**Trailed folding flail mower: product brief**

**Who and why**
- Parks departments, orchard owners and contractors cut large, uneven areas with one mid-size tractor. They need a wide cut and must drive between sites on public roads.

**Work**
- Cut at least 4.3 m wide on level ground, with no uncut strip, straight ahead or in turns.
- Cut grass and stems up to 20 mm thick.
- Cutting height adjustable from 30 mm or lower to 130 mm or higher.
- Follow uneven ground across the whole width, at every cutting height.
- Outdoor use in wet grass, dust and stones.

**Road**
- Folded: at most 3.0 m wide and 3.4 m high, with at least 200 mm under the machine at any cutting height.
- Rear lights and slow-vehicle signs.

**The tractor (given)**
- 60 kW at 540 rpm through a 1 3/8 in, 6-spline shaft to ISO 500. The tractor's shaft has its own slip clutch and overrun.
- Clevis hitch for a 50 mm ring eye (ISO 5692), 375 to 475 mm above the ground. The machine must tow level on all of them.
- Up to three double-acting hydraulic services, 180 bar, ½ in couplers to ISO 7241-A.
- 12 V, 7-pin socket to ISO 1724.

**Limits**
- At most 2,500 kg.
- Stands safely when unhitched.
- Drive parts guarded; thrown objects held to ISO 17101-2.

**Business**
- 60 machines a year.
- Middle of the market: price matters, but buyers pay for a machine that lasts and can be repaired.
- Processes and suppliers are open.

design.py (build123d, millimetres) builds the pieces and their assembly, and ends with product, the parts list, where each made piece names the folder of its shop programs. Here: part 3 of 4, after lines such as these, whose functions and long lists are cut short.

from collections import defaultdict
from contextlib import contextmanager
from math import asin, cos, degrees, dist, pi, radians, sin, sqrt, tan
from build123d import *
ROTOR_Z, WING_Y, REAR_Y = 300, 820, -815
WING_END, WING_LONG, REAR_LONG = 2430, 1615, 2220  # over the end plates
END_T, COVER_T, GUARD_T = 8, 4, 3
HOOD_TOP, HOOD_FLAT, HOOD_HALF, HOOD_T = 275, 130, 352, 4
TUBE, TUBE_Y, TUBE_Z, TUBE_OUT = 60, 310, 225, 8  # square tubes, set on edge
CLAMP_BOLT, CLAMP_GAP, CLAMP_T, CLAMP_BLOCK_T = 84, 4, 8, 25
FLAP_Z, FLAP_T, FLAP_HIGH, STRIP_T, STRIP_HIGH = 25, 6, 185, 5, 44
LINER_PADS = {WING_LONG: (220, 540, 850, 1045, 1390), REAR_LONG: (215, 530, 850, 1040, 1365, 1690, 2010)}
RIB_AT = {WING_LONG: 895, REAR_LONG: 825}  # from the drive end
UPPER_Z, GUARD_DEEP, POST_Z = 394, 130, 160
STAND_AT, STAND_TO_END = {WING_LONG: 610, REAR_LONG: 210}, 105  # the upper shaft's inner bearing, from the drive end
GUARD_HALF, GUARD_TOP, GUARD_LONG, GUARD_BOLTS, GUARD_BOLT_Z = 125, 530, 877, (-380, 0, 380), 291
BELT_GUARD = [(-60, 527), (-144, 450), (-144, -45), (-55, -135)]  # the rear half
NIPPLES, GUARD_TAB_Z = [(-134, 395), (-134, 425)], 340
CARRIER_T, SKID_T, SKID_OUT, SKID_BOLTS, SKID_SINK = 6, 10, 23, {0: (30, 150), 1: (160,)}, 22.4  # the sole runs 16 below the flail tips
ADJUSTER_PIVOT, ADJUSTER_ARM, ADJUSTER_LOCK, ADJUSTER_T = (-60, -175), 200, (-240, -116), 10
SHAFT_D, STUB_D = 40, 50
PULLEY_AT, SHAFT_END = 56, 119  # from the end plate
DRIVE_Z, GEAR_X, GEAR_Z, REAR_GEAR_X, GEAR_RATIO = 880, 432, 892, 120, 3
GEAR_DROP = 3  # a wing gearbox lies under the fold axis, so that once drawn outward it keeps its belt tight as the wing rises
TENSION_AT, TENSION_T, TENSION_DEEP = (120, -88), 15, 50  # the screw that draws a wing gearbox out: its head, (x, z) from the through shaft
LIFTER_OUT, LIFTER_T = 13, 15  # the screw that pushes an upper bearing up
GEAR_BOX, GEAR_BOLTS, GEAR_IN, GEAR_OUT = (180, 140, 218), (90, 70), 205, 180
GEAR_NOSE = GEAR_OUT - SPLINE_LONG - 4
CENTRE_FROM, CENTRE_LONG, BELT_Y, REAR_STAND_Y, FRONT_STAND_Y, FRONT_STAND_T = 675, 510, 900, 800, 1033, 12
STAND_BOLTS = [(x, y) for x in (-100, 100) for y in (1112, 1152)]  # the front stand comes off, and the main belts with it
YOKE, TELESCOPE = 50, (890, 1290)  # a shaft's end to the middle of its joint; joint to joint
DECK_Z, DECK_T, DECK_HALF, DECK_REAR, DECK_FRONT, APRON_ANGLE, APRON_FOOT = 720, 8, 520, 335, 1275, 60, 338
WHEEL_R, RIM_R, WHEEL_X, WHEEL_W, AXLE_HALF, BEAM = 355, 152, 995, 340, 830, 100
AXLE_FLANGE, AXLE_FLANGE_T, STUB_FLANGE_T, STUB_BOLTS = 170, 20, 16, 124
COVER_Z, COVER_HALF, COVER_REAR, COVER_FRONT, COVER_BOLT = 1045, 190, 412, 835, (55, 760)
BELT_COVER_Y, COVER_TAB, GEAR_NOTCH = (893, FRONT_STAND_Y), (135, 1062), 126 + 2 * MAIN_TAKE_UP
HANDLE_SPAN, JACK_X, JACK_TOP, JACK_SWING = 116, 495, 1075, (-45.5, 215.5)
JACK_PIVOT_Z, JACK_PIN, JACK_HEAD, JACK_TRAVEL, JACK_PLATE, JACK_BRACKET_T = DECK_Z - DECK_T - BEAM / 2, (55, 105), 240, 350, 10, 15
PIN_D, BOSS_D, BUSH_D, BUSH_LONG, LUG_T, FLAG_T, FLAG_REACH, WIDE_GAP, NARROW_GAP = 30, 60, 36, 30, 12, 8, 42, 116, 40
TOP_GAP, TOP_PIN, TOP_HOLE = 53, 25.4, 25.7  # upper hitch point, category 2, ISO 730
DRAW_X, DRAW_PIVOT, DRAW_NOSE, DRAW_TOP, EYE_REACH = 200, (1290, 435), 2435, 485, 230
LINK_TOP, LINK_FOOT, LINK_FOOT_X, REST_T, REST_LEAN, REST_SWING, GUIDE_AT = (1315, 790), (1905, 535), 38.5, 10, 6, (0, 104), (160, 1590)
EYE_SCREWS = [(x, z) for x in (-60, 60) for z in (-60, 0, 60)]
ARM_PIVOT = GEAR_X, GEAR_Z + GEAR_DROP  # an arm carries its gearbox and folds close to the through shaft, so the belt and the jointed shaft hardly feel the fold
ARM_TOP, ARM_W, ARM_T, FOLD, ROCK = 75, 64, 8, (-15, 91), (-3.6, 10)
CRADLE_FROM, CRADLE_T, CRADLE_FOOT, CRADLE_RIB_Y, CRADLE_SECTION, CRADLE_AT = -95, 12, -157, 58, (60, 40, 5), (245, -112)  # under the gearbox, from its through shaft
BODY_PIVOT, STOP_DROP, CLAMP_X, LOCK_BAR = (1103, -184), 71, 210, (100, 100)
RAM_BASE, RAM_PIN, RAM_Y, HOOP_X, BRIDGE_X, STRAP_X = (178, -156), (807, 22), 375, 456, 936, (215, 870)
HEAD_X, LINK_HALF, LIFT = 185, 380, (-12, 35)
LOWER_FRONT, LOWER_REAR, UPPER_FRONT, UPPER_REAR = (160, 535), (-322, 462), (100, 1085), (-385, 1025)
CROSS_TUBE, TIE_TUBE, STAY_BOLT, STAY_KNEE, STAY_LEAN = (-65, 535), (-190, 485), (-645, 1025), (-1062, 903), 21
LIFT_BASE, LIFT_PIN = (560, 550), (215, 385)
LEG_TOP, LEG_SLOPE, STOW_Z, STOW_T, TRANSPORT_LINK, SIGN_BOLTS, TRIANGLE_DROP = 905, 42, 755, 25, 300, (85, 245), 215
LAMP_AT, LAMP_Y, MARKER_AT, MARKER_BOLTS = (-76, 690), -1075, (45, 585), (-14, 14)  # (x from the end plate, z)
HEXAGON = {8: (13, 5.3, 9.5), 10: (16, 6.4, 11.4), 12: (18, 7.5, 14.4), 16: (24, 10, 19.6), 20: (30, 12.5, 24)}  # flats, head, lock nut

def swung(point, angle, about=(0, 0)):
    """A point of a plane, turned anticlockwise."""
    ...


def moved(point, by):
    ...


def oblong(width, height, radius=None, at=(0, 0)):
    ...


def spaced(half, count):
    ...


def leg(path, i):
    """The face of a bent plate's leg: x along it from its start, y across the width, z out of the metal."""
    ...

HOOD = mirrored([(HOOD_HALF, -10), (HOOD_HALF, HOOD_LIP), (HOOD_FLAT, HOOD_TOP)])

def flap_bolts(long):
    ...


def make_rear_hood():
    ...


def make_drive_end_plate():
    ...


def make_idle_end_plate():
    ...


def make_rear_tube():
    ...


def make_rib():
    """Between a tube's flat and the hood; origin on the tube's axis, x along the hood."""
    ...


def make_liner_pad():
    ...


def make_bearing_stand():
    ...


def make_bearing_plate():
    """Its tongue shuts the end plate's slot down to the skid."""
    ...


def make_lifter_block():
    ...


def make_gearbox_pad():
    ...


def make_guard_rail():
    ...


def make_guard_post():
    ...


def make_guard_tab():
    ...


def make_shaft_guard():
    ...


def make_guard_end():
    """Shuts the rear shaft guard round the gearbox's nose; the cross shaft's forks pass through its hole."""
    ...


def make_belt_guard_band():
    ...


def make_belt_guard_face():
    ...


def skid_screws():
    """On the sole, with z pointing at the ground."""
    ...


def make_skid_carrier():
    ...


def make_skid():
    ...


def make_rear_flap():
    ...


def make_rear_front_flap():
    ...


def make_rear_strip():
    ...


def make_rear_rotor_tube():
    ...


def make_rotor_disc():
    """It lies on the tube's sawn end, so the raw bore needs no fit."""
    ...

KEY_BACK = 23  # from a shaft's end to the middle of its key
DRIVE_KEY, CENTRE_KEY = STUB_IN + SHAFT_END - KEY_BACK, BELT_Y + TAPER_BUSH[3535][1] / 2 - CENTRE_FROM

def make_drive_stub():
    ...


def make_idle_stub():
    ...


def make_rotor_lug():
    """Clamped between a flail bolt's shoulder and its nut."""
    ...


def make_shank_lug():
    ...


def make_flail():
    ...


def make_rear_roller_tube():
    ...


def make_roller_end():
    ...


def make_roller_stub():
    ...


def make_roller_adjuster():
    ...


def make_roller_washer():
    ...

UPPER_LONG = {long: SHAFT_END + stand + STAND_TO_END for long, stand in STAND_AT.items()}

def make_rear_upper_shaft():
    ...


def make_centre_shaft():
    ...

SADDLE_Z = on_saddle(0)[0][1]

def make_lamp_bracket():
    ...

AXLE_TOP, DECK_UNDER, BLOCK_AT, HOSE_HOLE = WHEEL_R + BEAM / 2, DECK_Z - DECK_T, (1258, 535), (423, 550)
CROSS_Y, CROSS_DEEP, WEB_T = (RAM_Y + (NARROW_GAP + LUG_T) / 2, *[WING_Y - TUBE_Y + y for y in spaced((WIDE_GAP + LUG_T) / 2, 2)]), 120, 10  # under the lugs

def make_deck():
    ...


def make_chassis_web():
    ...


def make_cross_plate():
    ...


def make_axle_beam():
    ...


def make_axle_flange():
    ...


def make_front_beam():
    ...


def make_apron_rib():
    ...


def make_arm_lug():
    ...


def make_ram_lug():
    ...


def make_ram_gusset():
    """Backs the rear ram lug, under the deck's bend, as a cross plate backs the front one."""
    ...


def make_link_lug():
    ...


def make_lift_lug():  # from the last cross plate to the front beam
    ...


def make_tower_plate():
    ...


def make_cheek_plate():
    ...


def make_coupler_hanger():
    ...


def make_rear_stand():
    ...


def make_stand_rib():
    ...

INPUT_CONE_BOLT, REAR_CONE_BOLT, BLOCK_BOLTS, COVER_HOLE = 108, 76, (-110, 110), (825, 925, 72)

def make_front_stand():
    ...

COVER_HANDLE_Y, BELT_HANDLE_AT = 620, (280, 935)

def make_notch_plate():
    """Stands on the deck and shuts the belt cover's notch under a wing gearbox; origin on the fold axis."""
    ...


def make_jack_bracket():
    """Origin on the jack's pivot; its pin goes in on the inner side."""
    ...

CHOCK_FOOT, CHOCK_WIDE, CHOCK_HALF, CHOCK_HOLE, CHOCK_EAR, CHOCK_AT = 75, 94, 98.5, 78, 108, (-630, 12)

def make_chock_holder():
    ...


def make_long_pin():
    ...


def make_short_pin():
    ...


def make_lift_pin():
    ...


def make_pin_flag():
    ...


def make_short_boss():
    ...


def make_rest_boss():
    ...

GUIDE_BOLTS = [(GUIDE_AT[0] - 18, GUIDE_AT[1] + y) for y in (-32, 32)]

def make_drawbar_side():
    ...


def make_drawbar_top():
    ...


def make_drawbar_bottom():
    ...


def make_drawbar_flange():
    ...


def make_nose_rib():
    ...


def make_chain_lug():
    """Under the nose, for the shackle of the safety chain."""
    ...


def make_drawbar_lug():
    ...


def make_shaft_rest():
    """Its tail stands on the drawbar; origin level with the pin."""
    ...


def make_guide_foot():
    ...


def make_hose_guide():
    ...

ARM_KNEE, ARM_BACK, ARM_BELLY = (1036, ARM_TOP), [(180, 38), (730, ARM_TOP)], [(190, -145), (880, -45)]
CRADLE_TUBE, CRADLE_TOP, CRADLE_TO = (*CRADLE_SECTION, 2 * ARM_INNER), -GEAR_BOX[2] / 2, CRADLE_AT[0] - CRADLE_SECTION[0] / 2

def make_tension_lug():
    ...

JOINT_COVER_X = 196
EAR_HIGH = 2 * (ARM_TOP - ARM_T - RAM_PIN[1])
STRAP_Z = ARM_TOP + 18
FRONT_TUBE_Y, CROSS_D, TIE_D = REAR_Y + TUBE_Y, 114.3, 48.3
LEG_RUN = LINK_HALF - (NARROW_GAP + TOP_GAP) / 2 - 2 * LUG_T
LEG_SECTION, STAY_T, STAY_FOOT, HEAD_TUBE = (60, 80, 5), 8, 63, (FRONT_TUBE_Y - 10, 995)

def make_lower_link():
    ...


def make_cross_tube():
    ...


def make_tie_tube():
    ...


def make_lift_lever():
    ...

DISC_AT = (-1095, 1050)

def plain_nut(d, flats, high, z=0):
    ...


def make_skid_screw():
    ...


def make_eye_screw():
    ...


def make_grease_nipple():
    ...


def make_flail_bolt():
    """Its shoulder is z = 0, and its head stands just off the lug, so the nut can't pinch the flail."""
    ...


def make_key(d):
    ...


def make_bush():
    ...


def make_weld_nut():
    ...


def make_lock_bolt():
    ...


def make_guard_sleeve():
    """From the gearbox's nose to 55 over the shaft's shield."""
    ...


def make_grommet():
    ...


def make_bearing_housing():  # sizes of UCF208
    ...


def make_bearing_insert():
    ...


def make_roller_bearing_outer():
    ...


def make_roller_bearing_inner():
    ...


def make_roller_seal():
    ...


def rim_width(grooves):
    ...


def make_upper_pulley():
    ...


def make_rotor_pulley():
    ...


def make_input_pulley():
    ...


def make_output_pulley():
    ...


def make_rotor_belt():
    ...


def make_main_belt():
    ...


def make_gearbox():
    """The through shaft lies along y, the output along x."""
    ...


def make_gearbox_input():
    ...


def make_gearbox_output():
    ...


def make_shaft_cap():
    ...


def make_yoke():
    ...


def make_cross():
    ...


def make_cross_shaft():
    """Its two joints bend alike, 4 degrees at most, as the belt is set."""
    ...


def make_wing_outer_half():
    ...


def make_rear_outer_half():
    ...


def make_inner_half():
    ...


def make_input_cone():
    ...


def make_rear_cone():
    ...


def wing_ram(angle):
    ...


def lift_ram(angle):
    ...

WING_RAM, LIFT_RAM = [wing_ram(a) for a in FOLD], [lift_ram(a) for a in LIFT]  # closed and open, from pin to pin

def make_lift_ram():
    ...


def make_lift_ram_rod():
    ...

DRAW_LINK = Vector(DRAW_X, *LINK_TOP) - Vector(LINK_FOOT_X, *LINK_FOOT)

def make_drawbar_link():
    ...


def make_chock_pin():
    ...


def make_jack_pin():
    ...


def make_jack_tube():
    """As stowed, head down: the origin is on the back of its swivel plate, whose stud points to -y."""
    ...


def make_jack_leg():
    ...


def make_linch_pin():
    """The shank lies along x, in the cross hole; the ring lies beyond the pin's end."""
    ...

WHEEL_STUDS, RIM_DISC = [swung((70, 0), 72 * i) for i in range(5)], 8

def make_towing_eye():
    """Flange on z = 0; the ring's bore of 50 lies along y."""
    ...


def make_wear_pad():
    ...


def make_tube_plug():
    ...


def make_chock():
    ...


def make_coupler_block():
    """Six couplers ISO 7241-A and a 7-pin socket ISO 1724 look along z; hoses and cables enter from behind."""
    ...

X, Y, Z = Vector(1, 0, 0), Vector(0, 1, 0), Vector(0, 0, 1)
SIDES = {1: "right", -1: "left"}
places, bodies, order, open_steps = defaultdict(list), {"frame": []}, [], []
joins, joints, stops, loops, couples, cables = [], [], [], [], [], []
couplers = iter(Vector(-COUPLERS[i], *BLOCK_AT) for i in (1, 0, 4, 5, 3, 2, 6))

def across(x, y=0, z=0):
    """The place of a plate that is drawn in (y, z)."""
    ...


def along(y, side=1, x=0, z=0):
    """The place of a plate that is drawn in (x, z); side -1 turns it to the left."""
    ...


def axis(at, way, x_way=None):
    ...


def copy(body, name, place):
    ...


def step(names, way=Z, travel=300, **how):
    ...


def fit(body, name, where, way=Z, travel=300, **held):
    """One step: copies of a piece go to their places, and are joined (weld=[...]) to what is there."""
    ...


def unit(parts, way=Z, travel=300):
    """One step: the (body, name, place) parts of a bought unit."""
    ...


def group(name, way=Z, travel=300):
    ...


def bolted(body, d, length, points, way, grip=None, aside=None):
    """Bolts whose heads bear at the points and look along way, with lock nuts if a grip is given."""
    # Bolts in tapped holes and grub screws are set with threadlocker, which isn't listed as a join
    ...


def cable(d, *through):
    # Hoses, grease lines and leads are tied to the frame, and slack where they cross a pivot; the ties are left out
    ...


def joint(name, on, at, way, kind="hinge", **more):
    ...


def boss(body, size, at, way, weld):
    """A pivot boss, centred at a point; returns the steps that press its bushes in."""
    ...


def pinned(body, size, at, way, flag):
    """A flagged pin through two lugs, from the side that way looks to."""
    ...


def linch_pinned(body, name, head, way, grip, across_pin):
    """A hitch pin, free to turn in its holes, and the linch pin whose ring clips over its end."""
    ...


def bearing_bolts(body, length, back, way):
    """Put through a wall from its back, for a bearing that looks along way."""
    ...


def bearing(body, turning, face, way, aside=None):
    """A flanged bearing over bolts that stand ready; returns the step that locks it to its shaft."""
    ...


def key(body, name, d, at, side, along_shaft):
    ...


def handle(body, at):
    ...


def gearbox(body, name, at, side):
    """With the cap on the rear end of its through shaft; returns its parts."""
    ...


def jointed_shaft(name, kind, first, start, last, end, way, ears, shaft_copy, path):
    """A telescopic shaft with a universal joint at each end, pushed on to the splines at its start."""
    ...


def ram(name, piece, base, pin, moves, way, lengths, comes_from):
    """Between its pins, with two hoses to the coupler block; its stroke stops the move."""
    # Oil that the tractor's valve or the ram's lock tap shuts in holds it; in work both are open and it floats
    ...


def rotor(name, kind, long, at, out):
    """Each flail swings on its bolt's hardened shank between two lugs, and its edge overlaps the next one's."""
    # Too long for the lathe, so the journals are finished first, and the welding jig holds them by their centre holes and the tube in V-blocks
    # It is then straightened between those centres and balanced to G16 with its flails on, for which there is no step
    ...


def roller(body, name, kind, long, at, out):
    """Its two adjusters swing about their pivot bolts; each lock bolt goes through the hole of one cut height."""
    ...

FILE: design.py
def shell(body, kind, long, at, out):
    """The welded body; returns its square tubes."""
    y0, tubes = at(0).Y, {}
    section = lambda u: across(at(u).X, y0, ROTOR_Z)
    hood_copy = fit(body, f"{kind} hood", section(-long / 2) * Rot(Y=90 - 90 * out.X), None)
    ends = [fit(body, name, section(u), way, 100, weld=hood_copy) for name, u, way in (("Drive end plate", -END_T / 2, out), ("Idle end plate", END_T / 2 - long, -out))]
    for s in (-1, 1):
        normal = Vector(0, s, 1).normalized()
        tubes[s] = fit(body, f"{kind} tube", axis(at(-long / 2, s * TUBE_Y, TUBE_Z), X, normal), out, long + 50, weld=ends[0] + ends[1])
        fit(body, "Rib", section(-RIB_AT[long]) * Pos(s * TUBE_Y, TUBE_Z) * Rot(Z=-45 * s), Vector(0, s, -1), 200, weld=tubes[s] + hood_copy)
        fit(body, "Guard tab", along(y0 + s * (BELT_GUARD[1][0] + GUARD_T + 3.5), 1, at(12).X, ROTOR_Z + GUARD_TAB_Z), out, 50, weld=ends[0])
        fit(body, "Guard rail", along(y0 + s * (GUARD_HALF - GUARD_T - 4), 1, at(-END_T - GUARD_LONG / 2).X, ROTOR_Z + GUARD_BOLT_Z), weld=hood_copy)
    slope = leg(HOOD, 3)
    fit(body, "Liner pad", [section(-u) * Location(slope) * Pos(dist(*HOOD[3:5]) - 55, 0, 2.5) for u in LINER_PADS[long]], Vector(0, -1, 0), 200, weld=hood_copy)
    stand = fit(body, "Bearing stand", section(END_T / 2 - STAND_AT[long]), weld=hood_copy)
    for u, wall in ((0, ends[0]), (END_T - STAND_AT[long], stand)):
        fit(body, "Lifter block", axis(at(u + LIFTER_OUT, 0, HOOD_TOP + LIFTER_T / 2), Z, out), out, 50, weld=wall)
    fit(body, "Guard post", axis(at(0, 0, POST_Z), out), out, 50, weld=ends[0])
    for u, way, end in zip((-END_T, END_T - long), (-out, out), ends):
        fit(body, "Weld nut", axis(at(u, *ADJUSTER_LOCK), way), way, 30, weld=end)
    for u, end in zip((SKID_OUT, -SKID_OUT - long), ends):
        fit(body, "Skid carrier", section(u), -Z, 100, weld=end)
    if kind == "Rear":
        fit(body, "Gearbox pad", Pos(REAR_GEAR_X, y0, ROTOR_Z + (HOOD_TOP + UPPER_Z - GEAR_BOX[2] / 2) / 2), weld=hood_copy)
        fit(body, "Guard end", across(REAR_GEAR_X + GEAR_NOSE + END_T / 2, y0, ROTOR_Z), weld=hood_copy)
        for s, end in zip((1, -1), ends):
            fit(body, "Lamp bracket", along(LAMP_Y + 3, s, REAR_LONG / 2), weld=end)
    return tubes

def cutting_body(name, body, kind, long, end_x, y0, side):
    """One body with its rotor, belt drive, roller and flaps; returns the upper shaft."""
    out, rotor_body, upper = side * X, f"{name} rotor", "rear gear out" if kind == "Rear" else f"{name} upper shaft"
    at = lambda u, y=0, z=0: Vector(side * (end_x + u), y0 + y, ROTOR_Z + z)  # u outward from the drive end
    section = lambda u: across(at(u).X, y0, ROTOR_Z)
    with group(f"{name} shell", None):
        tubes = shell(body, kind, long, at, out)
    fit(body, "Grease nipple", [axis(at(-END_T, *p), -out) for p in NIPPLES], -out, 20)
    for s, tube in tubes.items():
        for u, way in ((TUBE_OUT, out), (-TUBE_OUT - long, -out)):
            fit(body, "Tube plug", axis(at(u, s * TUBE_Y, TUBE_Z), way, Y + Z), way, 50, press=tube)  # ribbed
    seats, uppers = [(at(0), out), (at(-long), -out)], [at(u, 0, UPPER_Z) for u in (END_T - STAND_AT[long], 0)]
    for face, way in seats:
        bearing_bolts(body, 50, face - way * END_T, way)
    for face in uppers:
        bearing_bolts(body, 45, face - out * END_T, out)
    lifters = [face + out * LIFTER_OUT - Z * UPPER_Z for face in uppers]  # each lifts a bearing along its slots, and is drawn as set
    fit(body, "Thin nut M12", [Pos(p + Z * (HOOD_TOP + LIFTER_T)) for p in lifters], Z, 20)
    bolted(body, 12, 65, [p + Z * (UPPER_Z - 65 - HEXAGON[12][1]) for p in lifters], Z)
    if kind == "Rear":
        box_at = Vector(REAR_GEAR_X, y0, ROTOR_Z + UPPER_Z)
        with group("rear gearbox", [-X * 660, Z * 300]):
            box = gearbox(body, name, box_at, 1)
            cross_shaft = fit(upper, "Cross shaft", axis(box_at + X * (GEAR_OUT + YOKE), X, Y), X, 80, clamp=box[2:3])
        bolted(body, 12, 30, [Vector(x, y, ROTOR_Z + HOOD_TOP - HOOD_T) for x, y in oblong(*GEAR_BOLTS, at=(REAR_GEAR_X, y0))], -Z)
        fit(body, "Rear cone", axis(box_at + Y * GEAR_BOX[1] / 2, Y, Z), Y, 300)
        bolted(body, 8, 20, [box_at + Vector(0, GEAR_BOX[1] / 2 + 4, z) for z in spaced(REAR_CONE_BOLT + 14, 2)], Y)
    with group(rotor_body, -Z, 500):
        stub = rotor(rotor_body, kind, long, at, out)
    locks = [bearing(body, upper, face, out, Z * 300) for face in uppers]
    top = fit(upper, f"{kind} upper shaft", axis(at(SHAFT_END - UPPER_LONG[long], 0, UPPER_Z), out, Y), out, UPPER_LONG[long], clamp=cross_shaft if kind == "Rear" else [])
    for face, way in seats:
        fit(body, "Bearing plate", across((face + way * COVER_T / 2).X, y0, face.Z), way, 120)
        locks.append(bearing(body, rotor_body, face + way * COVER_T, way))
    for lock in locks:
        lock()
    for (y, z), seat in zip(NIPPLES, (0, UPPER_Z)):  # grease lines to the two bearings under the belt guard
        cable(4, [body, at(0, y, z), out], [body, at(30, y + 30, (z + seat) / 2), -Z if seat == 0 else Y], [body, at(30, -48, seat), Y])
    wheels = []
    for turning, piece, z, key_way, shaft_copy in ((rotor_body, "Rotor pulley", 0, Z, stub), (upper, "Upper pulley", UPPER_Z, Y, top)):
        key(turning, "Short key", SHAFT_D, at(SHAFT_END - KEY_BACK, 0, z), key_way, X)
        wheels += fit(turning, piece, axis(at(PULLEY_AT + rim_width(3), 0, z), -out, key_way), out, 80, clamp=shaft_copy)
    belts = step([copy(body, "Rotor belt", axis(at(PULLEY_AT, 0, UPPER_Z), out, -Z))], None, in_place="wound")  # endless: laid on with the upper shaft lowered by SLACK
    joint(rotor_body, body, at(-long / 2), X)
    if kind == "Wing":
        joint(upper, body, at(0, 0, UPPER_Z), X)
    couples.append({"follows": rotor_body, "drive": upper, "between": wheels, "belt": belts[0]})
    for s in (-1, 1):
        for piece, y in (("front flap" if s > 0 else "flap", FLAP_T / 2), ("strip", FLAP_T + STRIP_T / 2)):
            fit(body, f"{kind} {piece}", along(y0 + s * (HOOD_HALF + y), 1, at(-long / 2).X, ROTOR_Z + FLAP_Z), s * Y, 100)
        bolted(body, 10, 30, [at(x - long / 2, s * (HOOD_HALF + FLAP_T + STRIP_T), FLAP_Z) for x in flap_bolts(long)], s * Y, HOOD_T + FLAP_T + STRIP_T)
    roller(body, name, kind, long, at, out)
    for u in (SKID_OUT, -SKID_OUT - long):
        fit(body, "Skid", section(u), -Z, 100)
        for place in (section(u) * screw for screw in skid_screws()):
            way = Plane(place).z_dir
            fit(body, "Skid screw", place, way, 35)
            fit(body, "Nut M10", axis(place.position - way * (SKID_T + CARRIER_T), -way), -way, 30)
    with group(f"{name} belt guard", out, 200):
        face = fit(body, "Belt guard face", section(GUARD_DEEP - GUARD_T / 2), None)
        halves = [fit(body, "Belt guard band", Pos(at((GUARD_DEEP - GUARD_T) / 2)) * Rot(Z=turn) * across(0), -out, 50, weld=face)[0] for turn in (0, 180)]
        joins.append([*halves, "weld"])
    bolted(body, 10, 20, [at(GUARD_DEEP, 0, POST_Z)], out)
    middle = -END_T - GUARD_LONG / 2
    with group(f"{name} shaft guard"):
        fit(body, "Shaft guard", section(middle), None)
        handle(body, at(middle, 0, GUARD_TOP))
    for s in (-1, 1):
        bolted(body, 8, 12, [at(middle + x, s * GUARD_HALF, GUARD_BOLT_Z) for x in GUARD_BOLTS], s * Y)
    return top[0]


@contextmanager
def clamped(body, xs, y, outward, aside=None):
    """The lower halves of the clamps round a tube go first, held there by the fitter, and the bolts last."""
    way, heads = Vector(0, outward, -1), [[Vector(x, y + s * CLAMP_BOLT, SADDLE_Z) for x in xs] for s in (-1, 1)]
    fit(body, "Clamp block", [across(x, y, ROTOR_Z + TUBE_Z) for x in xs], way, 200)
    yield
    for row in heads:
        bolted(body, 12, 35, row, Z, aside=aside)


def chassis():
    with group("chassis", None):
        deck = fit("frame", "Deck", across(0), None)
        beam = fit("frame", "Front beam", axis((0, DECK_FRONT - BEAM / 2, DECK_UNDER - BEAM / 2), X, Z), -Z, weld=deck)
        axle = fit("frame", "Axle beam", axis((0, 0, WHEEL_R), X, Y), -Y, weld=deck)
        fit("frame", "Axle flange", [across(s * (AXLE_HALF + AXLE_FLANGE_T / 2), 0, WHEEL_R) for s in SIDES], -Y, weld=axle)
        pairs = lambda x, gap: [x + s * (gap + LUG_T) / 2 for s in (-1, 1)]
        plates = fit("frame", "Cross plate", [along(y) for y in CROSS_Y], -Z, 500, weld=deck)
        webs = fit("frame", "Chassis web", [across(s * GEAR_X) for s in SIDES], -Z, 500, weld=deck + beam + plates)
        fit("frame", "Apron rib", [across(s * (DECK_HALF - 5)) for s in SIDES], weld=deck + axle)
        fit("frame", "Lift lug", [across(x) for x in pairs(HEAD_X, TOP_GAP)], -Z, weld=deck + beam + plates[-1:])
        fit("frame", "Link lug", [across(x) for s in SIDES for x in pairs(HEAD_X + s * LINK_HALF, NARROW_GAP)], weld=deck)
        fit("frame", "Tower plate", [across(x) for x in pairs(HEAD_X, TOP_GAP)], weld=deck)
        fit("frame", "Cheek plate", [across(x) for s in SIDES for x in pairs(s * DRAW_X, NARROW_GAP)], Y, weld=deck + beam)
        lug_ys = pairs(RAM_Y, NARROW_GAP)
        for s, web in zip(SIDES, webs):
            gusset = fit("frame", "Ram gusset", along(lug_ys[0], s), -Z, weld=deck + [web])
            for y, backing in zip(lug_ys, (gusset, plates[:1])):
                fit("frame", "Ram lug", along(y, s, *ARM_PIVOT), weld=deck + backing)
        fit("frame", "Notch plate", [along(BELT_COVER_Y[0] + GUARD_T / 2, s, *ARM_PIVOT) for s in SIDES], weld=deck)
        fit("frame", "Arm lug", [along(y, s, *ARM_PIVOT) for s in SIDES for t in SIDES for y in pairs(WING_Y + t * TUBE_Y, WIDE_GAP)], weld=deck)
        fit("frame", "Coupler hanger", along(BLOCK_AT[0] - 4), -Z, weld=beam)
        stand = fit("frame", "Rear stand", across(0), weld=deck)
        fit("frame", "Stand rib", [across(s * 82) for s in SIDES], -Y, 100, weld=deck + stand)
        fit("frame", "Jack bracket", [along(DECK_FRONT + JACK_BRACKET_T / 2, s, JACK_X, JACK_PIVOT_Z) for s in SIDES], Y, weld=beam + deck)
        holder = Vector(CHOCK_AT[0], CHOCK_AT[1] + CHOCK_FOOT / 2, AXLE_TOP)
        fit("frame", "Chock holder", along(holder.Y, 1, holder.X, holder.Z), weld=axle)
    for s, web in zip(SIDES, webs):
        fit("frame", "Grommet", axis((s * (GEAR_X + WEB_T / 2), *HOSE_HOLE), s * X), s * X, 30, press=[web])  # it has a lip on both sides
    for x in spaced(CHOCK_WIDE / 2 + 0.15, 2):
        fit("frame", "Chock", across(holder.X + x, CHOCK_AT[1], AXLE_TOP + 4))
    linch_pinned("frame", "Chock pin", holder + Vector(CHOCK_HALF, 0, CHOCK_HOLE + 4), X, 2 * CHOCK_HALF, Z)
    fit("frame", "Coupler block", axis((0, *BLOCK_AT), Y, -X), Y)
    bolted("frame", 8, 50, [Vector(x, BLOCK_AT[0] + 30, BLOCK_AT[1] + 50) for x in BLOCK_BOLTS], Y, 38)


def jacks():
    """Stowed foot up; with its pin drawn, each swings outward, is pinned again foot down, and is wound out to lift the nose."""
    for s, name in SIDES.items():
        body, pin, foot, pivot = f"{name} jack", f"{name} jack pin", f"{name} jack leg", Vector(s * JACK_X, DECK_FRONT + JACK_BRACKET_T, JACK_PIVOT_Z)
        parts = unit([(body, "Jack tube", Pos(pivot)), (foot, "Jack leg", Pos(pivot))], Y, 200)
        fit(body, "Nut M20", axis(pivot - Y * (JACK_BRACKET_T + BEAM + 0.3), -Y), -Y, 35)
        head = pivot + Vector(-s * JACK_PIN[0], JACK_PLATE, JACK_PIN[1])
        lock = fit(pin, "Jack pin", axis(head, Y), Y, 60)
        joint(body, "frame", pivot, s * Y, range=JACK_SWING, after={pin: 32}, holds_by=[*lock, f"Jack bracket-{1 if s > 0 else 2}"])
        joint(pin, body, head - Y * JACK_PLATE / 2, Y, "slide", range=[0, 200], comes_out=True)
        joint(foot, body, pivot + Y * (JACK_PLATE + 30), Z, "slide", range=[0, JACK_TRAVEL], holds_by=parts[::-1])
        stops.extend({"joint": foot, "at": end, "between": parts[::-1]} for end in (0, JACK_TRAVEL))


def wheels():
    for s, name in SIDES.items():
        body, at, out = f"{name} wheel", Vector(s * WHEEL_X, 0, WHEEL_R), s * X
        place = axis(at, out, Y)
        unit([("frame", "Stub axle", place), (body, "Hub", place)], out, 200)
        for y in spaced(STUB_BOLTS / 2, 2):
            bolted("frame", 16, 35, [Vector(s * (AXLE_HALF + AXLE_FLANGE_T + STUB_FLANGE_T), y, WHEEL_R + z) for z in spaced(STUB_BOLTS / 2, 2)], out, aside=Y * 3 * y)
        unit([(body, "Rim", place), (body, "Tyre", place)], out, 400)
        fit(body, "Wheel nut", [place * Pos(*p, RIM_DISC) for p in WHEEL_STUDS], out, 40)
        joint(body, "frame", at, X)


def drawbar():
    # The threaded links tilt it 4 degrees each way and their nuts lock it; it is drawn as set, in one body with the chassis
    middle = DRAW_PIVOT[1]
    with group("drawbar", Y, 300):
        top = fit("frame", "Drawbar top", Pos(Z=DRAW_TOP - 4), None)
        sides = [fit("frame", "Drawbar side", Pos(Z=middle) * Rot(Y=90 - 90 * s), s * X, 100, weld=top) for s in SIDES]
        bottom = fit("frame", "Drawbar bottom", Pos(Z=2 * middle - DRAW_TOP + 4), -Z, weld=sides[0] + sides[1])
        flange = fit("frame", "Drawbar flange", along(DRAW_NOSE + 12.5, z=middle), Y, weld=top + bottom + sides[0] + sides[1])
        fit("frame", "Chain lug", across(0, DRAW_NOSE, 2 * middle - DRAW_TOP), -Z, weld=bottom + flange)
        fit("frame", "Nose rib", across(0, DRAW_NOSE, DRAW_TOP), weld=top + flange)
        fit("frame", "Drawbar lug", [across(s * (WIDE_GAP + LUG_T) / 2) for s in SIDES], weld=top)
        for press in [boss("frame", "Short", Vector(s * DRAW_X, *DRAW_PIVOT), s * X, side) for s, side in zip(SIDES, sides)]:
            press()
    with group("hose guide"):
        foot = fit("frame", "Guide foot", Pos(Z=DRAW_TOP + 3), None)
        fit("frame", "Hose guide", Pos(*GUIDE_AT, DRAW_TOP + 6), weld=foot)
    bolted("frame", 8, 16, [Vector(*p, DRAW_TOP + 6) for p in GUIDE_BOLTS], Z)
    for s in SIDES:
        pinned("frame", "Short", Vector(s * DRAW_X, *DRAW_PIVOT), s * X, Z)
        foot, d = Vector(s * LINK_FOOT_X, *LINK_FOOT), Vector(s * DRAW_LINK.X, DRAW_LINK.Y, DRAW_LINK.Z).normalized()
        fit("frame", "Drawbar link", axis(foot, d, s * X - d * d.dot(s * X)), Z, 100)
        pinned("frame", "Short", Vector(s * DRAW_X, *LINK_TOP), s * X, -Z)
    pivot, lean = Vector(0, *LINK_FOOT), Rot(X=-REST_LEAN)
    with group("shaft rest"):
        tube = fit("rest", "Rest boss", axis(pivot - X * (NARROW_GAP / 2 - 1), X), None)
        rest = fit("rest", "Shaft rest", Pos(pivot) * lean * along((BOSS_D + REST_T) / 2), Y, weld=tube)
        fit("rest", "Bush", axis(pivot, X), X, 50, press=tube)
    pinned("frame", "Long", pivot, X, Y)
    joint("rest", "frame", pivot, X, range=REST_SWING, holds_by="hand")
    stops.extend({"joint": "rest", "at": angle, "between": rest + top} for angle in REST_SWING)
    face = Vector(0, DRAW_NOSE + 25, middle)
    eye = fit("frame", "Towing eye", axis(face, Y, X), Y)
    fit("frame", "Eye screw", [axis(face + Vector(x, 20, z), Y) for x, z in EYE_SCREWS], Y, 50)
    fit("frame", "Wear pad", Pos(face + Y * EYE_REACH), -Z, 60, press=eye)  # the clevis traps it; its ribs are left out


def centre_shaft():
    """The input shaft in its rear bearing; returns it, its pulley and the step that locks the bearing."""
    at = lambda y: Vector(0, y, DRIVE_Z)
    bearing_bolts("frame", 45, at(REAR_STAND_Y + 8), -Y)
    lock = bearing("frame", "pto", at(REAR_STAND_Y), -Y)
    centre = fit("pto", "Centre shaft", axis(at(CENTRE_FROM), Y, X), Y, 200)
    key("pto", "Long key", STUB_D, at(CENTRE_FROM + CENTRE_KEY), X, Y)
    joint("pto", "frame", at(BELT_Y), Y, after=at_rest("pto"))
    return centre[0], fit("pto", "Input pulley", axis(at(BELT_Y), Y, X), Y, clamp=centre), lock


def front_stand(rear_lock):
    at, front = lambda y, x=0: Vector(x, y, DRIVE_Z), FRONT_STAND_Y + FRONT_STAND_T
    with group("front stand", [Y * 160, Z * 500]):
        fit("frame", "Front stand", across(0), None)
        bearing_bolts("frame", 50, at(FRONT_STAND_Y), Y)
        front_lock = bearing("frame", "pto", at(front), Y)
    bolted("frame", 12, 40, [Vector(*p, DECK_Z + FRONT_STAND_T) for p in STAND_BOLTS], Z, FRONT_STAND_T + DECK_T)
    rear_lock()
    front_lock()
    fit("frame", "Input cone", axis(at(front), Y, X), Y)
    bolted("frame", 8, 12, [at(front + 4, x) for x in spaced(INPUT_CONE_BOLT, 2)], Y)


def from_gearbox(side):
    return lambda x=0, z=0, y=0: Vector(side * (GEAR_X + x), WING_Y + y, GEAR_Z + z)


def cradle(side, arm, beams):
    """The gearbox's seat, welded between an arm's beams."""
    out, at = side * X, from_gearbox(side)
    tube = fit(arm, "Cradle tube", axis(at(*CRADLE_AT), Y, X), -Z, weld=beams)
    seat = fit(arm, "Cradle plate", axis(at(0, CRADLE_TOP - CRADLE_T / 2), Z, out), -out, weld=tube)
    fit(arm, "Cradle rib", [along(WING_Y + y, side, GEAR_X, GEAR_Z) for y in spaced(CRADLE_RIB_Y, 2)], -Z, weld=tube + seat)
    fit(arm, "Tension lug", across(at(TENSION_AT[0] - TENSION_T / 2).X, WING_Y, GEAR_Z), weld=seat)


def wing_gearbox(side, arm, belt_y):
    """Returns its output shaft and its pulley."""
    name, out, at = SIDES[side], side * X, from_gearbox(side)
    with group(f"{name} gearbox"):
        box, gear_in, gear_out, _ = gearbox(arm, name, at(), side)
        wheel = fit(f"{name} gear in", "Output pulley", axis(at(y=belt_y + rim_width(3) - WING_Y), -Y, X), Y, 150, clamp=[gear_in])
    fit(arm, "Flange bolt M12x35", [axis(at(x, CRADLE_TOP - CRADLE_T, y), -Z) for x, y in oblong(*GEAR_BOLTS)], -Z, 40)  # their flanges bridge the slots
    bolted(arm, 12, 65, [at(*TENSION_AT)], out, aside=-Y * 200)  # draws the gearbox along its slots, and is drawn as set
    fit(arm, "Guard sleeve", axis(at(GEAR_BOX[0] / 2), out), [out * 188, -Z * 300], clamp=[box])  # its band clip is left out
    return gear_out, wheel


def covers():
    with group("centre cover", Z, 400):
        middle = fit("frame", "Centre cover", across(0), None)
        sides = {s: fit("frame", "Centre cover side", across(s * (COVER_HALF - GUARD_T / 2)), s * X, 50, weld=middle) for s in SIDES}
        for s, side in sides.items():
            fit("frame", "Cover plug", axis((s * COVER_HALF, *COVER_HOLE[:2]), s * X), s * X, 30, snap=side)
        handle("frame", Vector(0, COVER_HANDLE_Y, COVER_Z))
    bolted("frame", 8, 12, [Vector(x, COVER_BOLT[1], COVER_Z) for x in spaced(COVER_BOLT[0], 2)], Z)
    with group("belt cover", Z, 400):
        top = fit("frame", "Belt cover", along(BELT_COVER_Y[0]), None)
        fit("frame", "Belt cover rear", along(BELT_COVER_Y[0] + GUARD_T / 2), -Y, 50, weld=top)
        fit("frame", "Belt cover front", along(BELT_COVER_Y[1] - GUARD_T / 2), Y, 50, weld=top)
        fit("frame", "Cover tab", [along(FRONT_STAND_Y - GUARD_T / 2, s, COVER_TAB[0]) for s in SIDES], Z, 50, weld=top)
        for s in SIDES:
            handle("frame", Vector(s * BELT_HANDLE_AT[0], BELT_HANDLE_AT[1], COVER_Z))
    bolted("frame", 8, 16, [Vector(s * COVER_TAB[0], FRONT_STAND_Y - GUARD_T, COVER_TAB[1]) for s in SIDES], -Y)

def wing(side, input_pulley):
    name, out = SIDES[side], side * X
    arm, body = f"{name} arm", f"{name} body"
    at = lambda point, y: Vector(side * (ARM_PIVOT[0] + point[0]), y, ARM_PIVOT[1] + point[1])
    flat = lambda y, point=(0, 0): along(y, side, *moved(ARM_PIVOT, point))
    upright = lambda x: across(side * (ARM_PIVOT[0] + x), WING_Y, ARM_PIVOT[1])
    plan = lambda z: Pos(at((0, z), RAM_Y)) * Rot(Y=90 - 90 * side)
    beams = {t: WING_Y + t * TUBE_Y for t in SIDES}
    start, belt_y = at((GEAR_OUT + YOKE, -GEAR_DROP), WING_Y), BELT_Y + (rim_width(6) - rim_width(3)) * (side < 0)
    end = Vector(side * (WING_END + SHAFT_END - UPPER_LONG[WING_LONG] - YOKE), WING_Y, ROTOR_Z + UPPER_Z)
    with group(arm, Z, 500):
        inner, outer, presses = {}, {}, []
        hoop = fit(arm, "Hoop", upright(HOOP_X), None)
        for t, y in beams.items():
            with group(f"{arm} beam {t + 1}", t * Y, 100):
                inner[t] = fit(arm, "Arm side", flat(y - t * (ARM_W - ARM_T) / 2), None)
                strips = fit(arm, "Arm top", flat(y), t * Y, 100, weld=inner[t])
                belly = Vector(ARM_BELLY[1]) - Vector(ARM_BELLY[0])
                strips += fit(arm, "Arm bottom", flat(y) * Location(leg(ARM_BELLY, 0)) * Pos(belly.length / 2, 0, -14), t * Y, 100, weld=inner[t])
                outer[t] = fit(arm, "Arm side", flat(y + t * (ARM_W - ARM_T) / 2), t * Y, 100, weld=strips)
                presses += [boss(arm, "Long", at(p, y), t * Y, inner[t] + outer[t]) for p in ((0, 0), BODY_PIVOT)]
                fit(arm, "Lock bar", axis(at(LOCK_BAR, y), Y), t * Y, 100, weld=inner[t] + outer[t])
            joins.append([*hoop, *inner[t], "weld"])
        webs = fit(arm, "Bridge web", [upright(BRIDGE_X + x) for x in (-35, 35)], weld=inner[1] + inner[-1])
        fit(arm, "Bridge cap", upright(BRIDGE_X), weld=webs)
        fit(arm, "Joint cover", upright((JOINT_COVER_X + HOOP_X - 5) / 2), weld=hoop)
        ears = [fit(arm, ear, plan(RAM_PIN[1]), weld=outer[-1])[0] for ear in ("Inner ram ear", "Outer ram ear")]
        fit(arm, "Ram ear lid", plan(ARM_TOP - ARM_T / 2), weld=ears + outer[-1])
        fit(arm, "Ram ear lid", plan(RAM_PIN[1] - (EAR_HIGH + ARM_T) / 2), -Z, weld=ears + outer[-1])
        lug_y = beams[1] + ARM_W / 2
        fit(arm, "Strap lug", [flat(lug_y + 5, (x, STRAP_Z)) for x in STRAP_X[side < 0:]], Y, weld=outer[1])
        cradle(side, arm, inner[1] + inner[-1])
        for press in presses:
            press()
        gear_shaft, wheel = wing_gearbox(side, arm, belt_y)
        ram(name, "Wing ram", at(RAM_BASE, RAM_Y), at(RAM_PIN, RAM_Y), arm, Y, WING_RAM, -out)
        pinned(arm, "Short", at(RAM_PIN, RAM_Y), -Y, -out)
    for t, y in beams.items():
        pinned("frame", "Long", at((0, 0), y), t * Y, -Z)
    pinned("frame", "Short", at(RAM_BASE, RAM_Y), -Y, -out)
    place = axis((0, belt_y, DRIVE_Z), Y, out * GEAR_X + Z * (GEAR_Z - DRIVE_Z))
    belts = step([copy("frame", "Main belt", place)], None, in_place="wound")  # endless: laid on from the front, with the gearbox moved in by SLACK
    couples.append({"follows": f"{name} gear in", "drive": "pto", "between": wheel + input_pulley, "belt": belts[0]})  # the fold also turns the free rotor once
    yoke = jointed_shaft(name, "Wing", f"{name} gear out", start, f"{name} upper shaft", end, out, Y, gear_shaft, [out * 180, -Z * 500])
    if side > 0:
        unit([(arm, piece, flat(lug_y + 10, (STRAP_X[0], STRAP_Z))) for piece in ("Strap", "Ratchet")], Y)
        bolted(arm, 16, 35, [at((x, STRAP_Z), lug_y + 14) for x in STRAP_X], Y, 14)  # stowed; for the road its inner end goes to the left arm's lug
    with group(f"{name} wing", out, 1200):
        top = cutting_body(name, body, "Wing", WING_LONG, WING_END, WING_Y, side)
        for t, y in beams.items():
            xs = [at(BODY_PIVOT, y).X + s * side * CLAMP_X for s in SIDES]
            with clamped(body, xs, y, t), group(f"{name} bracket {t + 1}"):
                first = fit(body, "Bracket plate", flat(y - (WIDE_GAP + LUG_T) / 2, BODY_PIVOT), None)
                blocks = fit(body, "Stop plate", [Pos(at(moved(BODY_PIVOT, (s * 170, -STOP_DROP - LUG_T / 2)), y)) for s in SIDES], Y, 100, weld=first)
                second = fit(body, "Bracket plate", flat(y + (WIDE_GAP + LUG_T) / 2, BODY_PIVOT), Y, 100, weld=blocks)
                fit(body, "Saddle", [across(x, y, ROTOR_Z + TUBE_Z) for x in xs], -Z, 100, weld=first + second)
    joins.append([yoke, top, "clamp"])
    for t, y in beams.items():
        pinned(body, "Long", at(BODY_PIVOT, y), t * Y, -Z)
    joint(arm, "frame", at((0, 0), beams[-1]), -side * Y, range=FOLD, after=at_rest(f"{name} rod"))
    joint(body, arm, at(BODY_PIVOT, beams[-1]), -side * Y, range=ROCK, holds_by="load", after=at_rest(body))
    stops.extend({"joint": body, "at": angle, "between": [block, *inner[-1]]} for angle, block in zip(ROCK[::-1], blocks))


def headstock(body):
    """The A-frame on the front tube and the stay to the rear tube, with the signs."""
    cheek, top_cheek, top_grip = (NARROW_GAP + LUG_T) / 2, (TOP_GAP + LUG_T) / 2, TOP_GAP + 2 * LUG_T
    xs = [HEAD_X + s * LINK_HALF for s in SIDES]
    with clamped(body, xs, FRONT_TUBE_Y, 1), group("headstock", Z, 400):
        tube = fit(body, "Head tube", across(HEAD_X, *HEAD_TUBE), None)
        for s, x in zip(SIDES, xs):
            head = fit(body, "Head plate", across(HEAD_X + s * top_cheek), s * X, 50, weld=tube)
            middle = Vector(HEAD_X + s * (top_grip + LEG_RUN) / 2, FRONT_TUBE_Y, LEG_TOP - LEG_RUN / 2 * tan(radians(LEG_SLOPE)))
            slope = Vector(s * cos(radians(LEG_SLOPE)), 0, -sin(radians(LEG_SLOPE)))
            strut = fit(body, "Headstock leg", axis(middle, slope, Vector(s * sin(radians(LEG_SLOPE)), 0, cos(radians(LEG_SLOPE)))), s * X, 50, weld=head)
            feet = fit(body, "Foot plate", across(x - s * cheek), s * X, 50, weld=strut)
            saddle = fit(body, "Saddle", across(x, FRONT_TUBE_Y, ROTOR_Z + TUBE_Z), -Z, 100, weld=feet)
            feet += fit(body, "Foot plate", across(x + s * cheek), Z, 200, weld=saddle)
            if s > 0:
                lug_y = FRONT_TUBE_Y + (LEG_SECTION[1] + STOW_T) / 2
                fit(body, "Stow lug", along(lug_y, 1, x, STOW_Z), weld=feet)
                fit(body, "Stow lug", along(lug_y, 1, x - TRANSPORT_LINK, STOW_Z) * Rot(Z=180), Y, weld=strut)
    link_y = lug_y + top_grip / 2
    fit(body, "Transport link", axis((xs[0] - TRANSPORT_LINK, link_y, STOW_Z), X, Y), Y, 100)  # stowed; for the road it joins the lift levers to the tower plates
    for x, up in ((xs[0], Z), (xs[0] - TRANSPORT_LINK, -Z)):
        linch_pinned(body, "Top link pin", Vector(x, link_y + (TOP_GAP - 1) / 2, STOW_Z), Y, top_grip, up)
    with clamped(body, [HEAD_X], REAR_Y - TUBE_Y, -1, aside=-X * 300), group("stay", 2 * Z - Y, 500):
        cap = fit(body, "Stay cap", across(HEAD_X), None)
        webs = fit(body, "Stay web", [across(HEAD_X + s * (TOP_GAP - STAY_T) / 2) for s in SIDES], Y - Z, 100, weld=cap)
        fit(body, "Saddle", across(HEAD_X, REAR_Y - TUBE_Y, ROTOR_Z + TUBE_Z), -Z, 100, weld=webs)
        fit(body, "Disc post", across(HEAD_X), weld=cap)
    bolted(body, 20, 110, [Vector(HEAD_X + top_grip / 2, *STAY_BOLT)], X, top_grip)
    up, back = Vector(0, *swung((0, 1), -STAY_LEAN)), Vector(0, *swung((-1, 0), -STAY_LEAN))
    knee = Vector(HEAD_X, *STAY_KNEE) + back * STAY_T
    fit(body, "Triangle", axis(knee - up * TRIANGLE_DROP, back, X), back, 100)
    bolted(body, 8, 12, [knee - up * s + back * 3 for s in SIGN_BOLTS], back)
    fit(body, "Speed disc", axis((HEAD_X, *DISC_AT), -Y, X), -Y, 100)
    bolted(body, 8, 20, [Vector(HEAD_X, DISC_AT[0] + 6, DISC_AT[1] + z) for z in (-30, 30)], Y)


def lamps(body):
    """Each lamp's cable has a core for every function and one for the return; the tractor switches and fuses them."""
    socket = next(couplers)
    for s in SIDES:
        lamp, marker = (Vector(s * (REAR_LONG / 2 + x), LAMP_Y, z) for x, z in (LAMP_AT, MARKER_AT))
        joins.append([*unit([(body, piece, axis(lamp, -Y, X)) for piece in ("Lamp", "Lamp lens")], -Y, 100), "glue"])  # sealed by the lamp's maker
        bolted(body, 8, 20, [lamp + Vector(x, 6, 0) for x in (-30, 30)], Y)
        joins.append([*unit([(body, piece, axis(marker - Y * 12, -s * Y, s * X)) for piece in ("Marker stalk", "Marker lens")], -Y, 100), "glue"])
        bolted(body, 8, 40, [marker + Vector(0, -24, z) for z in MARKER_BOLTS], -Y, 30)
        x, top = s * 5 - 10, ROTOR_Z + HOOD_TOP + 6
        run = Vector(0, REAR_Y - HOOD_FLAT - 6, top - 6) if s > 0 else Vector(0, REAR_Y - TUBE_Y + 50, ROTOR_Z + TUBE_Z - 35)
        cable(7, ["frame", socket + X * s * 4, -Y], ["frame", Vector(x, 0, WHEEL_R - BEAM / 2 - 10), -Y], [body, Vector(x, FRONT_TUBE_Y, top), -Y], [body, Vector(x, REAR_Y - 100, top), -Y],
              [body, run + X * s * 90, s * X], [body, run + X * (lamp.X - s * 150), s * X], [body, lamp - Vector(s * 70, 10, 88), Z])
        cable(5, [body, lamp + Vector(s * 60, -10, -88), s * X - Z / 4], [body, Vector(s * REAR_LONG / 2, LAMP_Y - 10, ROTOR_Z + 308), s * X], [body, marker + Vector(-s * 25, -12, 15), s * X])


def rear(input_shaft):
    body, cheek = "rear body", (TOP_GAP + LUG_T) / 2
    at = lambda point, x=0: Vector(HEAD_X + x, *point)
    with group("linkage", Vector(0, -1, 1), 400):
        tubes = fit("lift", "Cross tube", axis(at(CROSS_TUBE), X), None)
        for s in SIDES:
            fit("lift", "Lift lever", across(HEAD_X + s * cheek), s * X, 400, weld=tubes)
        links = [fit("lift", "Lower link", across(HEAD_X + s * LINK_HALF), s * X, 50, weld=tubes) for s in SIDES]
        fit("lift", "Tie tube", axis(at(TIE_TUBE), X), X, 800, weld=links[0] + links[1])
        for press in [boss("lift", "Short", at(p, s * LINK_HALF), s * X, link) for s, link in zip(SIDES, links) for p in (LOWER_FRONT, LOWER_REAR)]:
            press()
    for s in SIDES:
        pinned("frame", "Short", at(LOWER_FRONT, s * LINK_HALF), X, Vector(0, *swung((1, 0), -110)))
    ram("lift", "Lift ram", at(LIFT_BASE), at(LIFT_PIN), "lift", X, LIFT_RAM, -Z)
    pinned("frame", "Lift", at(LIFT_BASE), -X, Y)
    pinned("lift", "Lift", at(LIFT_PIN), X, Z)
    start, end = Vector(0, CENTRE_FROM - YOKE, DRIVE_Z), Vector(REAR_GEAR_X, REAR_Y + GEAR_IN + YOKE, ROTOR_Z + UPPER_Z)
    yoke = jointed_shaft("rear", "Rear", "pto", start, "rear gear in", end, -Y, X, input_shaft, -Y)
    with group("rear unit", -Y, 500):
        cutting_body("rear", body, "Rear", REAR_LONG, REAR_LONG / 2, REAR_Y, 1)
        headstock(body)
        lamps(body)
    joins.append([yoke, f"Gearbox input-{len(places['Gearbox input'])}", "clamp"])
    for s in SIDES:
        pinned(body, "Short", at(LOWER_REAR, s * LINK_HALF), s * X, Z)
    fit("top link", "Top link", axis(at(UPPER_FRONT), at(UPPER_REAR) - at(UPPER_FRONT), X), Z, 150)  # its length is set and locked by its nut
    pins = [linch_pinned(owner, "Top link pin", at(point, -cheek - LUG_T / 2), -X, TOP_GAP + 2 * LUG_T, Z) for owner, point in (("frame", UPPER_FRONT), (body, UPPER_REAR))]
    joint("lift", "frame", at(LOWER_FRONT, LINK_HALF), -X, range=LIFT, after=at_rest("lift rod"))
    joint(body, "lift", at(LOWER_REAR, LINK_HALF), X)
    joint("top link", "frame", at(UPPER_FRONT), X)
    loops.append({"between": ["top link", pins[1]], "at": at(UPPER_REAR), "axis": X})


def pose(pto=0, fold=0, lift=0):
    """Off the ground, a wing body tips on to its outer stop."""
    wings, tipped = wing_ram(fold) - wing_ram(0), ROCK[0] if fold else 0
    return {"pto": pto, "right rod": wings, "left rod": wings, "right body": tipped, "left body": tipped, "lift rod": lift_ram(lift) - lift_ram(0)}


def at_rest(moving):
    return {name: 0 for name in pose() if name != moving}


def lay_out():
    chassis()
    drawbar()
    jacks()
    input_shaft, input_pulley, lock = centre_shaft()
    for side in SIDES:
        wing(side, input_pulley)
    front_stand(lock)
    rear(input_shaft)
    covers()
    wheels()


def copies(name, part):
    return [place * part for place in places[name]]


def made(material, finish, *names):
    return {name: {"folder": name.lower().replace(" ", "_"), "material": material, "finish": finish} for name in names}


def bought(title, material, finish, grams=None, **more):
    return {"bought": title, "material": material, "finish": finish, **({"grams": grams} if grams else {}), **more}


def thread(d, pitch, start, end, male=False):
    return {"male": male, "d": d, "pitch": pitch, "from": start, "to": end}


def tree(parent="frame"):
    """The joints, each after the one that carries it."""
    return [j for child in joints if child["on"] == parent for j in (child, *tree(child["moves"]))]


if __name__ == "__main__":
    lay_out()
    assembly = Compound(children=[
        *copies("Deck", make_deck()),  # Deck
        *copies("Front beam", make_front_beam()),  # Front beam
        *copies("Axle beam", make_axle_beam()),  # Axle beam
        *copies("Axle flange", make_axle_flange()),  # Axle flange
        *copies("Cross plate", make_cross_plate()),  # Cross plate
        *copies("Chassis web", make_chassis_web()),  # Chassis web
        *copies("Apron rib", make_apron_rib()),  # Apron rib
        *copies("Lift lug", make_lift_lug()),  # Lift lug
        *copies("Link lug", make_link_lug()),  # Link lug
        *copies("Tower plate", make_tower_plate()),  # Tower plate
        *copies("Cheek plate", make_cheek_plate()),  # Cheek plate
        *copies("Ram lug", make_ram_lug()),  # Ram lug
        *copies("Ram gusset", make_ram_gusset()),  # Ram gusset
        *copies("Notch plate", make_notch_plate()),  # Notch plate
        *copies("Arm lug", make_arm_lug()),  # Arm lug
        *copies("Tension lug", make_tension_lug()),  # Tension lug
        *copies("Coupler hanger", make_coupler_hanger()),  # Coupler hanger
        *copies("Rear stand", make_rear_stand()),  # Rear stand
        *copies("Stand rib", make_stand_rib()),  # Stand rib
        *copies("Front stand", make_front_stand()),  # Front stand
        *copies("Jack bracket", make_jack_bracket()),  # Jack bracket
        *copies("Chock holder", make_chock_holder()),  # Chock holder
        *copies("Grommet", make_grommet()),  # Grommet
        *copies("Chock", make_chock()),  # Chock
        *copies("Linch pin", make_linch_pin()),  # Linch pin
        *copies("Chock pin", make_chock_pin()),  # Chock pin
        *copies("Coupler block", make_coupler_block()),  # Coupler block
        *copies("Drawbar top", make_drawbar_top()),  # Drawbar top
        *copies("Drawbar side", make_drawbar_side()),  # Drawbar side
        *copies("Drawbar bottom", make_drawbar_bottom()),  # Drawbar bottom
        *copies("Drawbar flange", make_drawbar_flange()),  # Drawbar flange
        *copies("Nose rib", make_nose_rib()),  # Nose rib
        *copies("Chain lug", make_chain_lug()),  # Chain lug
        *copies("Drawbar lug", make_drawbar_lug()),  # Drawbar lug
        *copies("Short boss", make_short_boss()),  # Short boss
        *copies("Bush", make_bush()),  # Bush
        *copies("Guide foot", make_guide_foot()),  # Guide foot
        *copies("Hose guide", make_hose_guide()),  # Hose guide
        *copies("Pin flag", make_pin_flag()),  # Pin flag
        *copies("Short pin", make_short_pin()),  # Short pin
        *copies("Drawbar link", make_drawbar_link()),  # Drawbar link
        *copies("Rest boss", make_rest_boss()),  # Rest boss
        *copies("Shaft rest", make_shaft_rest()),  # Shaft rest
        *copies("Long pin", make_long_pin()),  # Long pin
        *copies("Lift pin", make_lift_pin()),  # Lift pin
        *copies("Towing eye", make_towing_eye()),  # Towing eye
        *copies("Eye screw", make_eye_screw()),  # Eye screw
        *copies("Wear pad", make_wear_pad()),  # Wear pad
        *copies("Jack leg", make_jack_leg()),  # Jack leg
        *copies("Jack tube", make_jack_tube()),  # Jack tube
        *copies("Jack pin", make_jack_pin()),  # Jack pin
        *copies("Input pulley", make_input_pulley()),  # Input pulley
        *copies("Gearbox", make_gearbox()),  # Gearbox
        *copies("Gearbox input", make_gearbox_input()),  # Gearbox input
        *copies("Gearbox output", make_gearbox_output()),  # Gearbox output
        *copies("Shaft cap", make_shaft_cap()),  # Shaft cap
        *copies("Guard sleeve", make_guard_sleeve()),  # Guard sleeve
        *copies("Output pulley", make_output_pulley()),  # Output pulley
        *copies("Main belt", make_main_belt()),  # Main belt
        *copies("Centre shaft", make_centre_shaft()),  # Centre shaft
        *copies("Long key", make_key(STUB_D)),  # Long key
        *copies("Bearing housing", make_bearing_housing()),  # Bearing housing
        *copies("Bearing insert", make_bearing_insert()),  # Bearing insert
        *copies("Input cone", make_input_cone()),  # Input cone
        *copies("Cross tube", make_cross_tube()),  # Cross tube
        *copies("Lift lever", make_lift_lever()),  # Lift lever
        *copies("Lower link", make_lower_link()),  # Lower link
        *copies("Tie tube", make_tie_tube()),  # Tie tube
        *copies("Lift ram", make_lift_ram()),  # Lift ram
        *copies("Lift ram rod", make_lift_ram_rod()),  # Lift ram rod
        *copies("Yoke", make_yoke()),  # Yoke
        *copies("Cross", make_cross()),  # Cross
        *copies("Wing outer half", make_wing_outer_half()),  # Wing outer half
        *copies("Rear outer half", make_rear_outer_half()),  # Rear outer half

        *copies("Inner half", make_inner_half()),  # Inner half
        *copies("Rear hood", make_rear_hood()),  # Rear hood
        *copies("Drive end plate", make_drive_end_plate()),  # Drive end plate
        *copies("Idle end plate", make_idle_end_plate()),  # Idle end plate
        *copies("Rear tube", make_rear_tube()),  # Rear tube
        *copies("Rib", make_rib()),  # Rib
        *copies("Guard tab", make_guard_tab()),  # Guard tab
        *copies("Guard rail", make_guard_rail()),  # Guard rail
        *copies("Liner pad", make_liner_pad()),  # Liner pad
        *copies("Bearing stand", make_bearing_stand()),  # Bearing stand
        *copies("Lifter block", make_lifter_block()),  # Lifter block
        *copies("Guard post", make_guard_post()),  # Guard post
        *copies("Weld nut", make_weld_nut()),  # Weld nut
        *copies("Skid carrier", make_skid_carrier()),  # Skid carrier
        *copies("Gearbox pad", make_gearbox_pad()),  # Gearbox pad
        *copies("Guard end", make_guard_end()),  # Guard end
        *copies("Lamp bracket", make_lamp_bracket()),  # Lamp bracket
        *copies("Grease nipple", make_grease_nipple()),  # Grease nipple
        *copies("Tube plug", make_tube_plug()),  # Tube plug
        *copies("Cross shaft", make_cross_shaft()),  # Cross shaft
        *copies("Rear cone", make_rear_cone()),  # Rear cone
        *copies("Rear rotor tube", make_rear_rotor_tube()),  # Rear rotor tube
        *copies("Rotor disc", make_rotor_disc()),  # Rotor disc
        *copies("Idle stub", make_idle_stub()),  # Idle stub
        *copies("Drive stub", make_drive_stub()),  # Drive stub
        *copies("Rotor lug", make_rotor_lug()),  # Rotor lug
        *copies("Shank lug", make_shank_lug()),  # Shank lug
        *copies("Flail", make_flail()),  # Flail
        *copies("Flail bolt", make_flail_bolt()),  # Flail bolt
        *copies("Flail nut", plain_nut(12, 18, 12)),  # Flail nut
        *copies("Rear upper shaft", make_rear_upper_shaft()),  # Rear upper shaft
        *copies("Bearing plate", make_bearing_plate()),  # Bearing plate
        *copies("Short key", make_key(SHAFT_D)),  # Short key
        *copies("Rotor pulley", make_rotor_pulley()),  # Rotor pulley
        *copies("Upper pulley", make_upper_pulley()),  # Upper pulley
        *copies("Rotor belt", make_rotor_belt()),  # Rotor belt
        *copies("Rear flap", make_rear_flap()),  # Rear flap
        *copies("Rear front flap", make_rear_front_flap()),  # Rear front flap
        *copies("Rear strip", make_rear_strip()),  # Rear strip
        *copies("Rear roller tube", make_rear_roller_tube()),  # Rear roller tube
        *copies("Roller end", make_roller_end()),  # Roller end
        *copies("Roller bearing outer", make_roller_bearing_outer()),  # Roller bearing outer
        *copies("Roller bearing inner", make_roller_bearing_inner()),  # Roller bearing inner
        *copies("Roller seal", make_roller_seal()),  # Roller seal
        *copies("Roller stub", make_roller_stub()),  # Roller stub
        *copies("Roller adjuster", make_roller_adjuster()),  # Roller adjuster
        *copies("Roller washer", make_roller_washer()),  # Roller washer
        *copies("Lock bolt", make_lock_bolt()),  # Lock bolt
        *copies("Skid", make_skid()),  # Skid
        *copies("Skid screw", make_skid_screw()),  # Skid screw
        *copies("Belt guard face", make_belt_guard_face()),  # Belt guard face
        *copies("Belt guard band", make_belt_guard_band()),  # Belt guard band

        *copies("Shaft guard", make_shaft_guard()),  # Shaft guard
